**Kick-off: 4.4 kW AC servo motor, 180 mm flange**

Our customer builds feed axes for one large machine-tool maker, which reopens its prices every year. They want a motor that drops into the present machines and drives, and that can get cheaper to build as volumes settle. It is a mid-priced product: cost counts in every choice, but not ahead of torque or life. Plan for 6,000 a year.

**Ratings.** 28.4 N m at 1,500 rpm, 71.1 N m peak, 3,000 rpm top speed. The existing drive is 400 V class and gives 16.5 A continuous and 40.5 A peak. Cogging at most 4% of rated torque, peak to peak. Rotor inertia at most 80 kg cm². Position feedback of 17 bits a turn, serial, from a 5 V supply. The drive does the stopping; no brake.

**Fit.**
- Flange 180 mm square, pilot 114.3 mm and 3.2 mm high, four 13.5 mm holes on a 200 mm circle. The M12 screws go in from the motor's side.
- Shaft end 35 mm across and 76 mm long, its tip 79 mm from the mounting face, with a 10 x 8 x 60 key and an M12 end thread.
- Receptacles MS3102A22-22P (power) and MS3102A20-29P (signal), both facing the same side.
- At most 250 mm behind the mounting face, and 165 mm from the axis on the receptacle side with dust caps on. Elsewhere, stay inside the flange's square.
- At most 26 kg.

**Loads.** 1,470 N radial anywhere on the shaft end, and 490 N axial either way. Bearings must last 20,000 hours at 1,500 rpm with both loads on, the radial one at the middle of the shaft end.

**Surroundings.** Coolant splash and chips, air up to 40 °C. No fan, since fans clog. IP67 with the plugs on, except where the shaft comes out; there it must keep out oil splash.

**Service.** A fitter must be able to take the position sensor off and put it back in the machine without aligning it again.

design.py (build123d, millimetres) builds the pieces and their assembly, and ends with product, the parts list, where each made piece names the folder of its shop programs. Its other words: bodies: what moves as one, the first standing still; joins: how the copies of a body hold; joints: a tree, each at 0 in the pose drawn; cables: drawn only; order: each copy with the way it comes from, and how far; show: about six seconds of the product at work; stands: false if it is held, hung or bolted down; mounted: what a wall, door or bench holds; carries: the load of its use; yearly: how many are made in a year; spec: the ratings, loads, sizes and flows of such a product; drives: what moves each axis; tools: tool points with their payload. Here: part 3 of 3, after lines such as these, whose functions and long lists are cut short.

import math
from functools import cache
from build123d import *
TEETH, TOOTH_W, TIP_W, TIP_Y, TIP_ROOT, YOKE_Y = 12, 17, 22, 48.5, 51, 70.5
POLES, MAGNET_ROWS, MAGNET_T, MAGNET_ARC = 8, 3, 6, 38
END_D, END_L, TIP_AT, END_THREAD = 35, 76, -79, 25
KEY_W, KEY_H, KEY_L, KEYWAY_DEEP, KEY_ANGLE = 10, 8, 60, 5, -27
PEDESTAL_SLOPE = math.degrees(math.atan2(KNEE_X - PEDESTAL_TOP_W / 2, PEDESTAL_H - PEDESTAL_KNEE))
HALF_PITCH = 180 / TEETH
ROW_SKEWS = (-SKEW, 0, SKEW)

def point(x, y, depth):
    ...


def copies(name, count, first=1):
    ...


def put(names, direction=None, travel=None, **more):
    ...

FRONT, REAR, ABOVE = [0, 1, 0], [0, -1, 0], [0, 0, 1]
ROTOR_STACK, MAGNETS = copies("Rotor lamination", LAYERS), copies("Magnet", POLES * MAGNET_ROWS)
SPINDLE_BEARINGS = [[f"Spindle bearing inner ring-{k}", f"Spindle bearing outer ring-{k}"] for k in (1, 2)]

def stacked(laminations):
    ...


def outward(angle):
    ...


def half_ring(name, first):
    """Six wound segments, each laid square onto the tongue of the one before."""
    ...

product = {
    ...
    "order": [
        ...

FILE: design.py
        half_ring("first half", 0), half_ring("second half", TEETH // 2),
        {"group": "wound core", "steps": [put("@first half"), put("@second half", outward(-HALF_PITCH), 10)]},
        put("Core pin-1", ABOVE, 20), put("@wound core", REAR, 150), put("Lead bush-1", ABOVE, 20),  # the frame is at 150 C, and 0.28 larger than the cold core
        put("Earth lug-1", ABOVE, 20), put("Earth washer-1", ABOVE, 20), put("Earth screw-1", ABOVE, 20),
        put("Pedestal gasket-1", ABOVE, 20), put("Pedestal-1", ABOVE, 30), put(copies("Pedestal washer", 4), ABOVE, 35), put(copies("Pedestal screw", 4), ABOVE, 40),
        put("Power gasket-1", ABOVE, 20),
        # The receptacle comes with its phase leads soldered and sleeved. They are fed through the bush, and the earth lead is soldered to pin D above
        # the pedestal. Once the receptacle is down, they are crimped to the coils' tails from the frame's open rear end.
        put(["Power receptacle-1", "Power insert-1", *copies("Power contact", 4)], ABOVE, 30),
        put(copies("Receptacle washer", 4), ABOVE, 30), put(copies("Receptacle screw", 4), ABOVE, 35),
        {"group": "rotor", "steps": [
            put("Shaft-1"), put("Balance ring-1", REAR, 150), {"group": "rotor core", "steps": stacked(ROTOR_STACK)}, put("@rotor core", REAR, 145),
            *[put(name, outward(KEY_ANGLE + ROW_SKEWS[k // POLES] + k * 360 / POLES), 20) for k, name in enumerate(MAGNETS)],
            put("Balance ring-2", REAR, 40), put("Magnet band-1", in_place="wound"),
            put(["Rear bearing inner ring-1", "Rear bearing outer ring-1"], REAR, 30), put("Bearing retainer-1", FRONT, 120),
            put(["Front bearing inner ring-1", "Front bearing outer ring-1"], FRONT, 120), put("Circlip-1", FRONT, 100),
            {"group": "front end", "steps": [put("Front bracket-1"), put("Bracket O-ring-1", REAR, 20)]},
            put("@front end", FRONT, 120), put(copies("Screw seal", 4), FRONT, 45), put(copies("Retainer screw", 4), FRONT, 45)]},  # to 1.6 N m, which the retainer's ears bear
        put("@rotor", FRONT, 180), put(copies("Frame bolt", 4), FRONT, 45),
        # The rear bracket is cast round its sleeve
        {"group": "rear end", "steps": [put("Bearing sleeve-1"), put("Rear bracket-1", REAR, 25), put("Encoder pin-1", REAR, 20), put("Bracket O-ring-2", FRONT, 20), put("Wave washer-1", FRONT, 25)]},
        put("@rear end", REAR, 40), put(copies("Frame bolt", 4, 5), REAR, 40), put("Shaft seal-1", FRONT, 95),
        put("Coupling disc-1", REAR, 20),
        {"group": "encoder", "steps": [
            put("Encoder body-1"), put(SPINDLE_BEARINGS[1], FRONT, 35), put("Bearing spacer-1", FRONT, 30), put(SPINDLE_BEARINGS[0], FRONT, 30),
            put("Encoder spindle-1", FRONT, 40), put("Encoder lamp-1", REAR, 20), put("Disc hub-1", REAR, 15),
            # Once the bearings have set, the spindle is turned under a microscope and the disc is nudged on its wet glue until its track
            # runs true within 0.003 (35 seconds of arc); ultraviolet light then cures it. So no play of hub or spindle reaches the track.
            put("Code disc-1", REAR, 15),
            # The plug goes in just before the cover is closed; here it comes with its header
            {"group": "board", "steps": [put("Encoder board-1"), put(["Encoder header-1", "Encoder plug-1"], REAR, 15)]},
            put("@board", REAR, 15), put(copies("Board screw", 3), REAR, 15)]},  # the board is set on its signals, within the play of its holes
        put("@encoder", REAR, 30), put(copies("Encoder screw", 3), REAR, 45),
        {"group": "cover", "steps": [
            put("Encoder cover-1"), put("Signal gasket-1", ABOVE, 20), put(["Signal receptacle-1", "Signal insert-1", *copies("Signal contact", 17)], ABOVE, 30),
            put(copies("Receptacle washer", 4, 5), ABOVE, 30), put(copies("Receptacle screw", 4, 5), ABOVE, 35)]},
        put("Cover gasket-1", REAR, 40), put("@cover", REAR, 45), put(copies("Cover screw", 4), REAR, 50),
        put("Key-1", outward(90 + KEY_ANGLE), 15), put(["Power cap-1", "Signal cap-1"], ABOVE, 35), put("Rating label-1", ABOVE, 10), put(["Encoder label-1", "Approval label-1"], REAR, 10),
        put("Voltage label-1", outward(180 - PEDESTAL_SLOPE), 10),
    ],
    "show": [{"move": {"shaft": 90}, "seconds": 1}, {"move": {"shaft": -90}, "seconds": 1}, {"move": {"shaft": 1080}, "seconds": 3, "steady": True}, {"move": {"shaft": 720}, "seconds": 1}],
    "carries": [{"on": ["Shaft-1"], "newtons": 1470}],
    "stands": False, "mounted": ["Front bracket-1"],
    # IP67 holds with the plugs screwed on, and not at the shaft's lip seal
    "spec": {"size": [180, 308, 236], "grams": 23000, "volts": 400, "watts": 4400, "ip": 67, "mates": [["Front bracket-1", "PCD 200"], ["Shaft-1", "M12"]],
             "loads": [{"on": "Shaft-1", "newtons": 1470, "way": [0, 0, -1], "at": point(0, 0, TIP_AT)}, {"on": "Shaft-1", "newtons": 490, "way": REAR, "at": point(0, 0, TIP_AT)},
                       {"joint": "shaft", "newton_metres": 71.1}]},
}
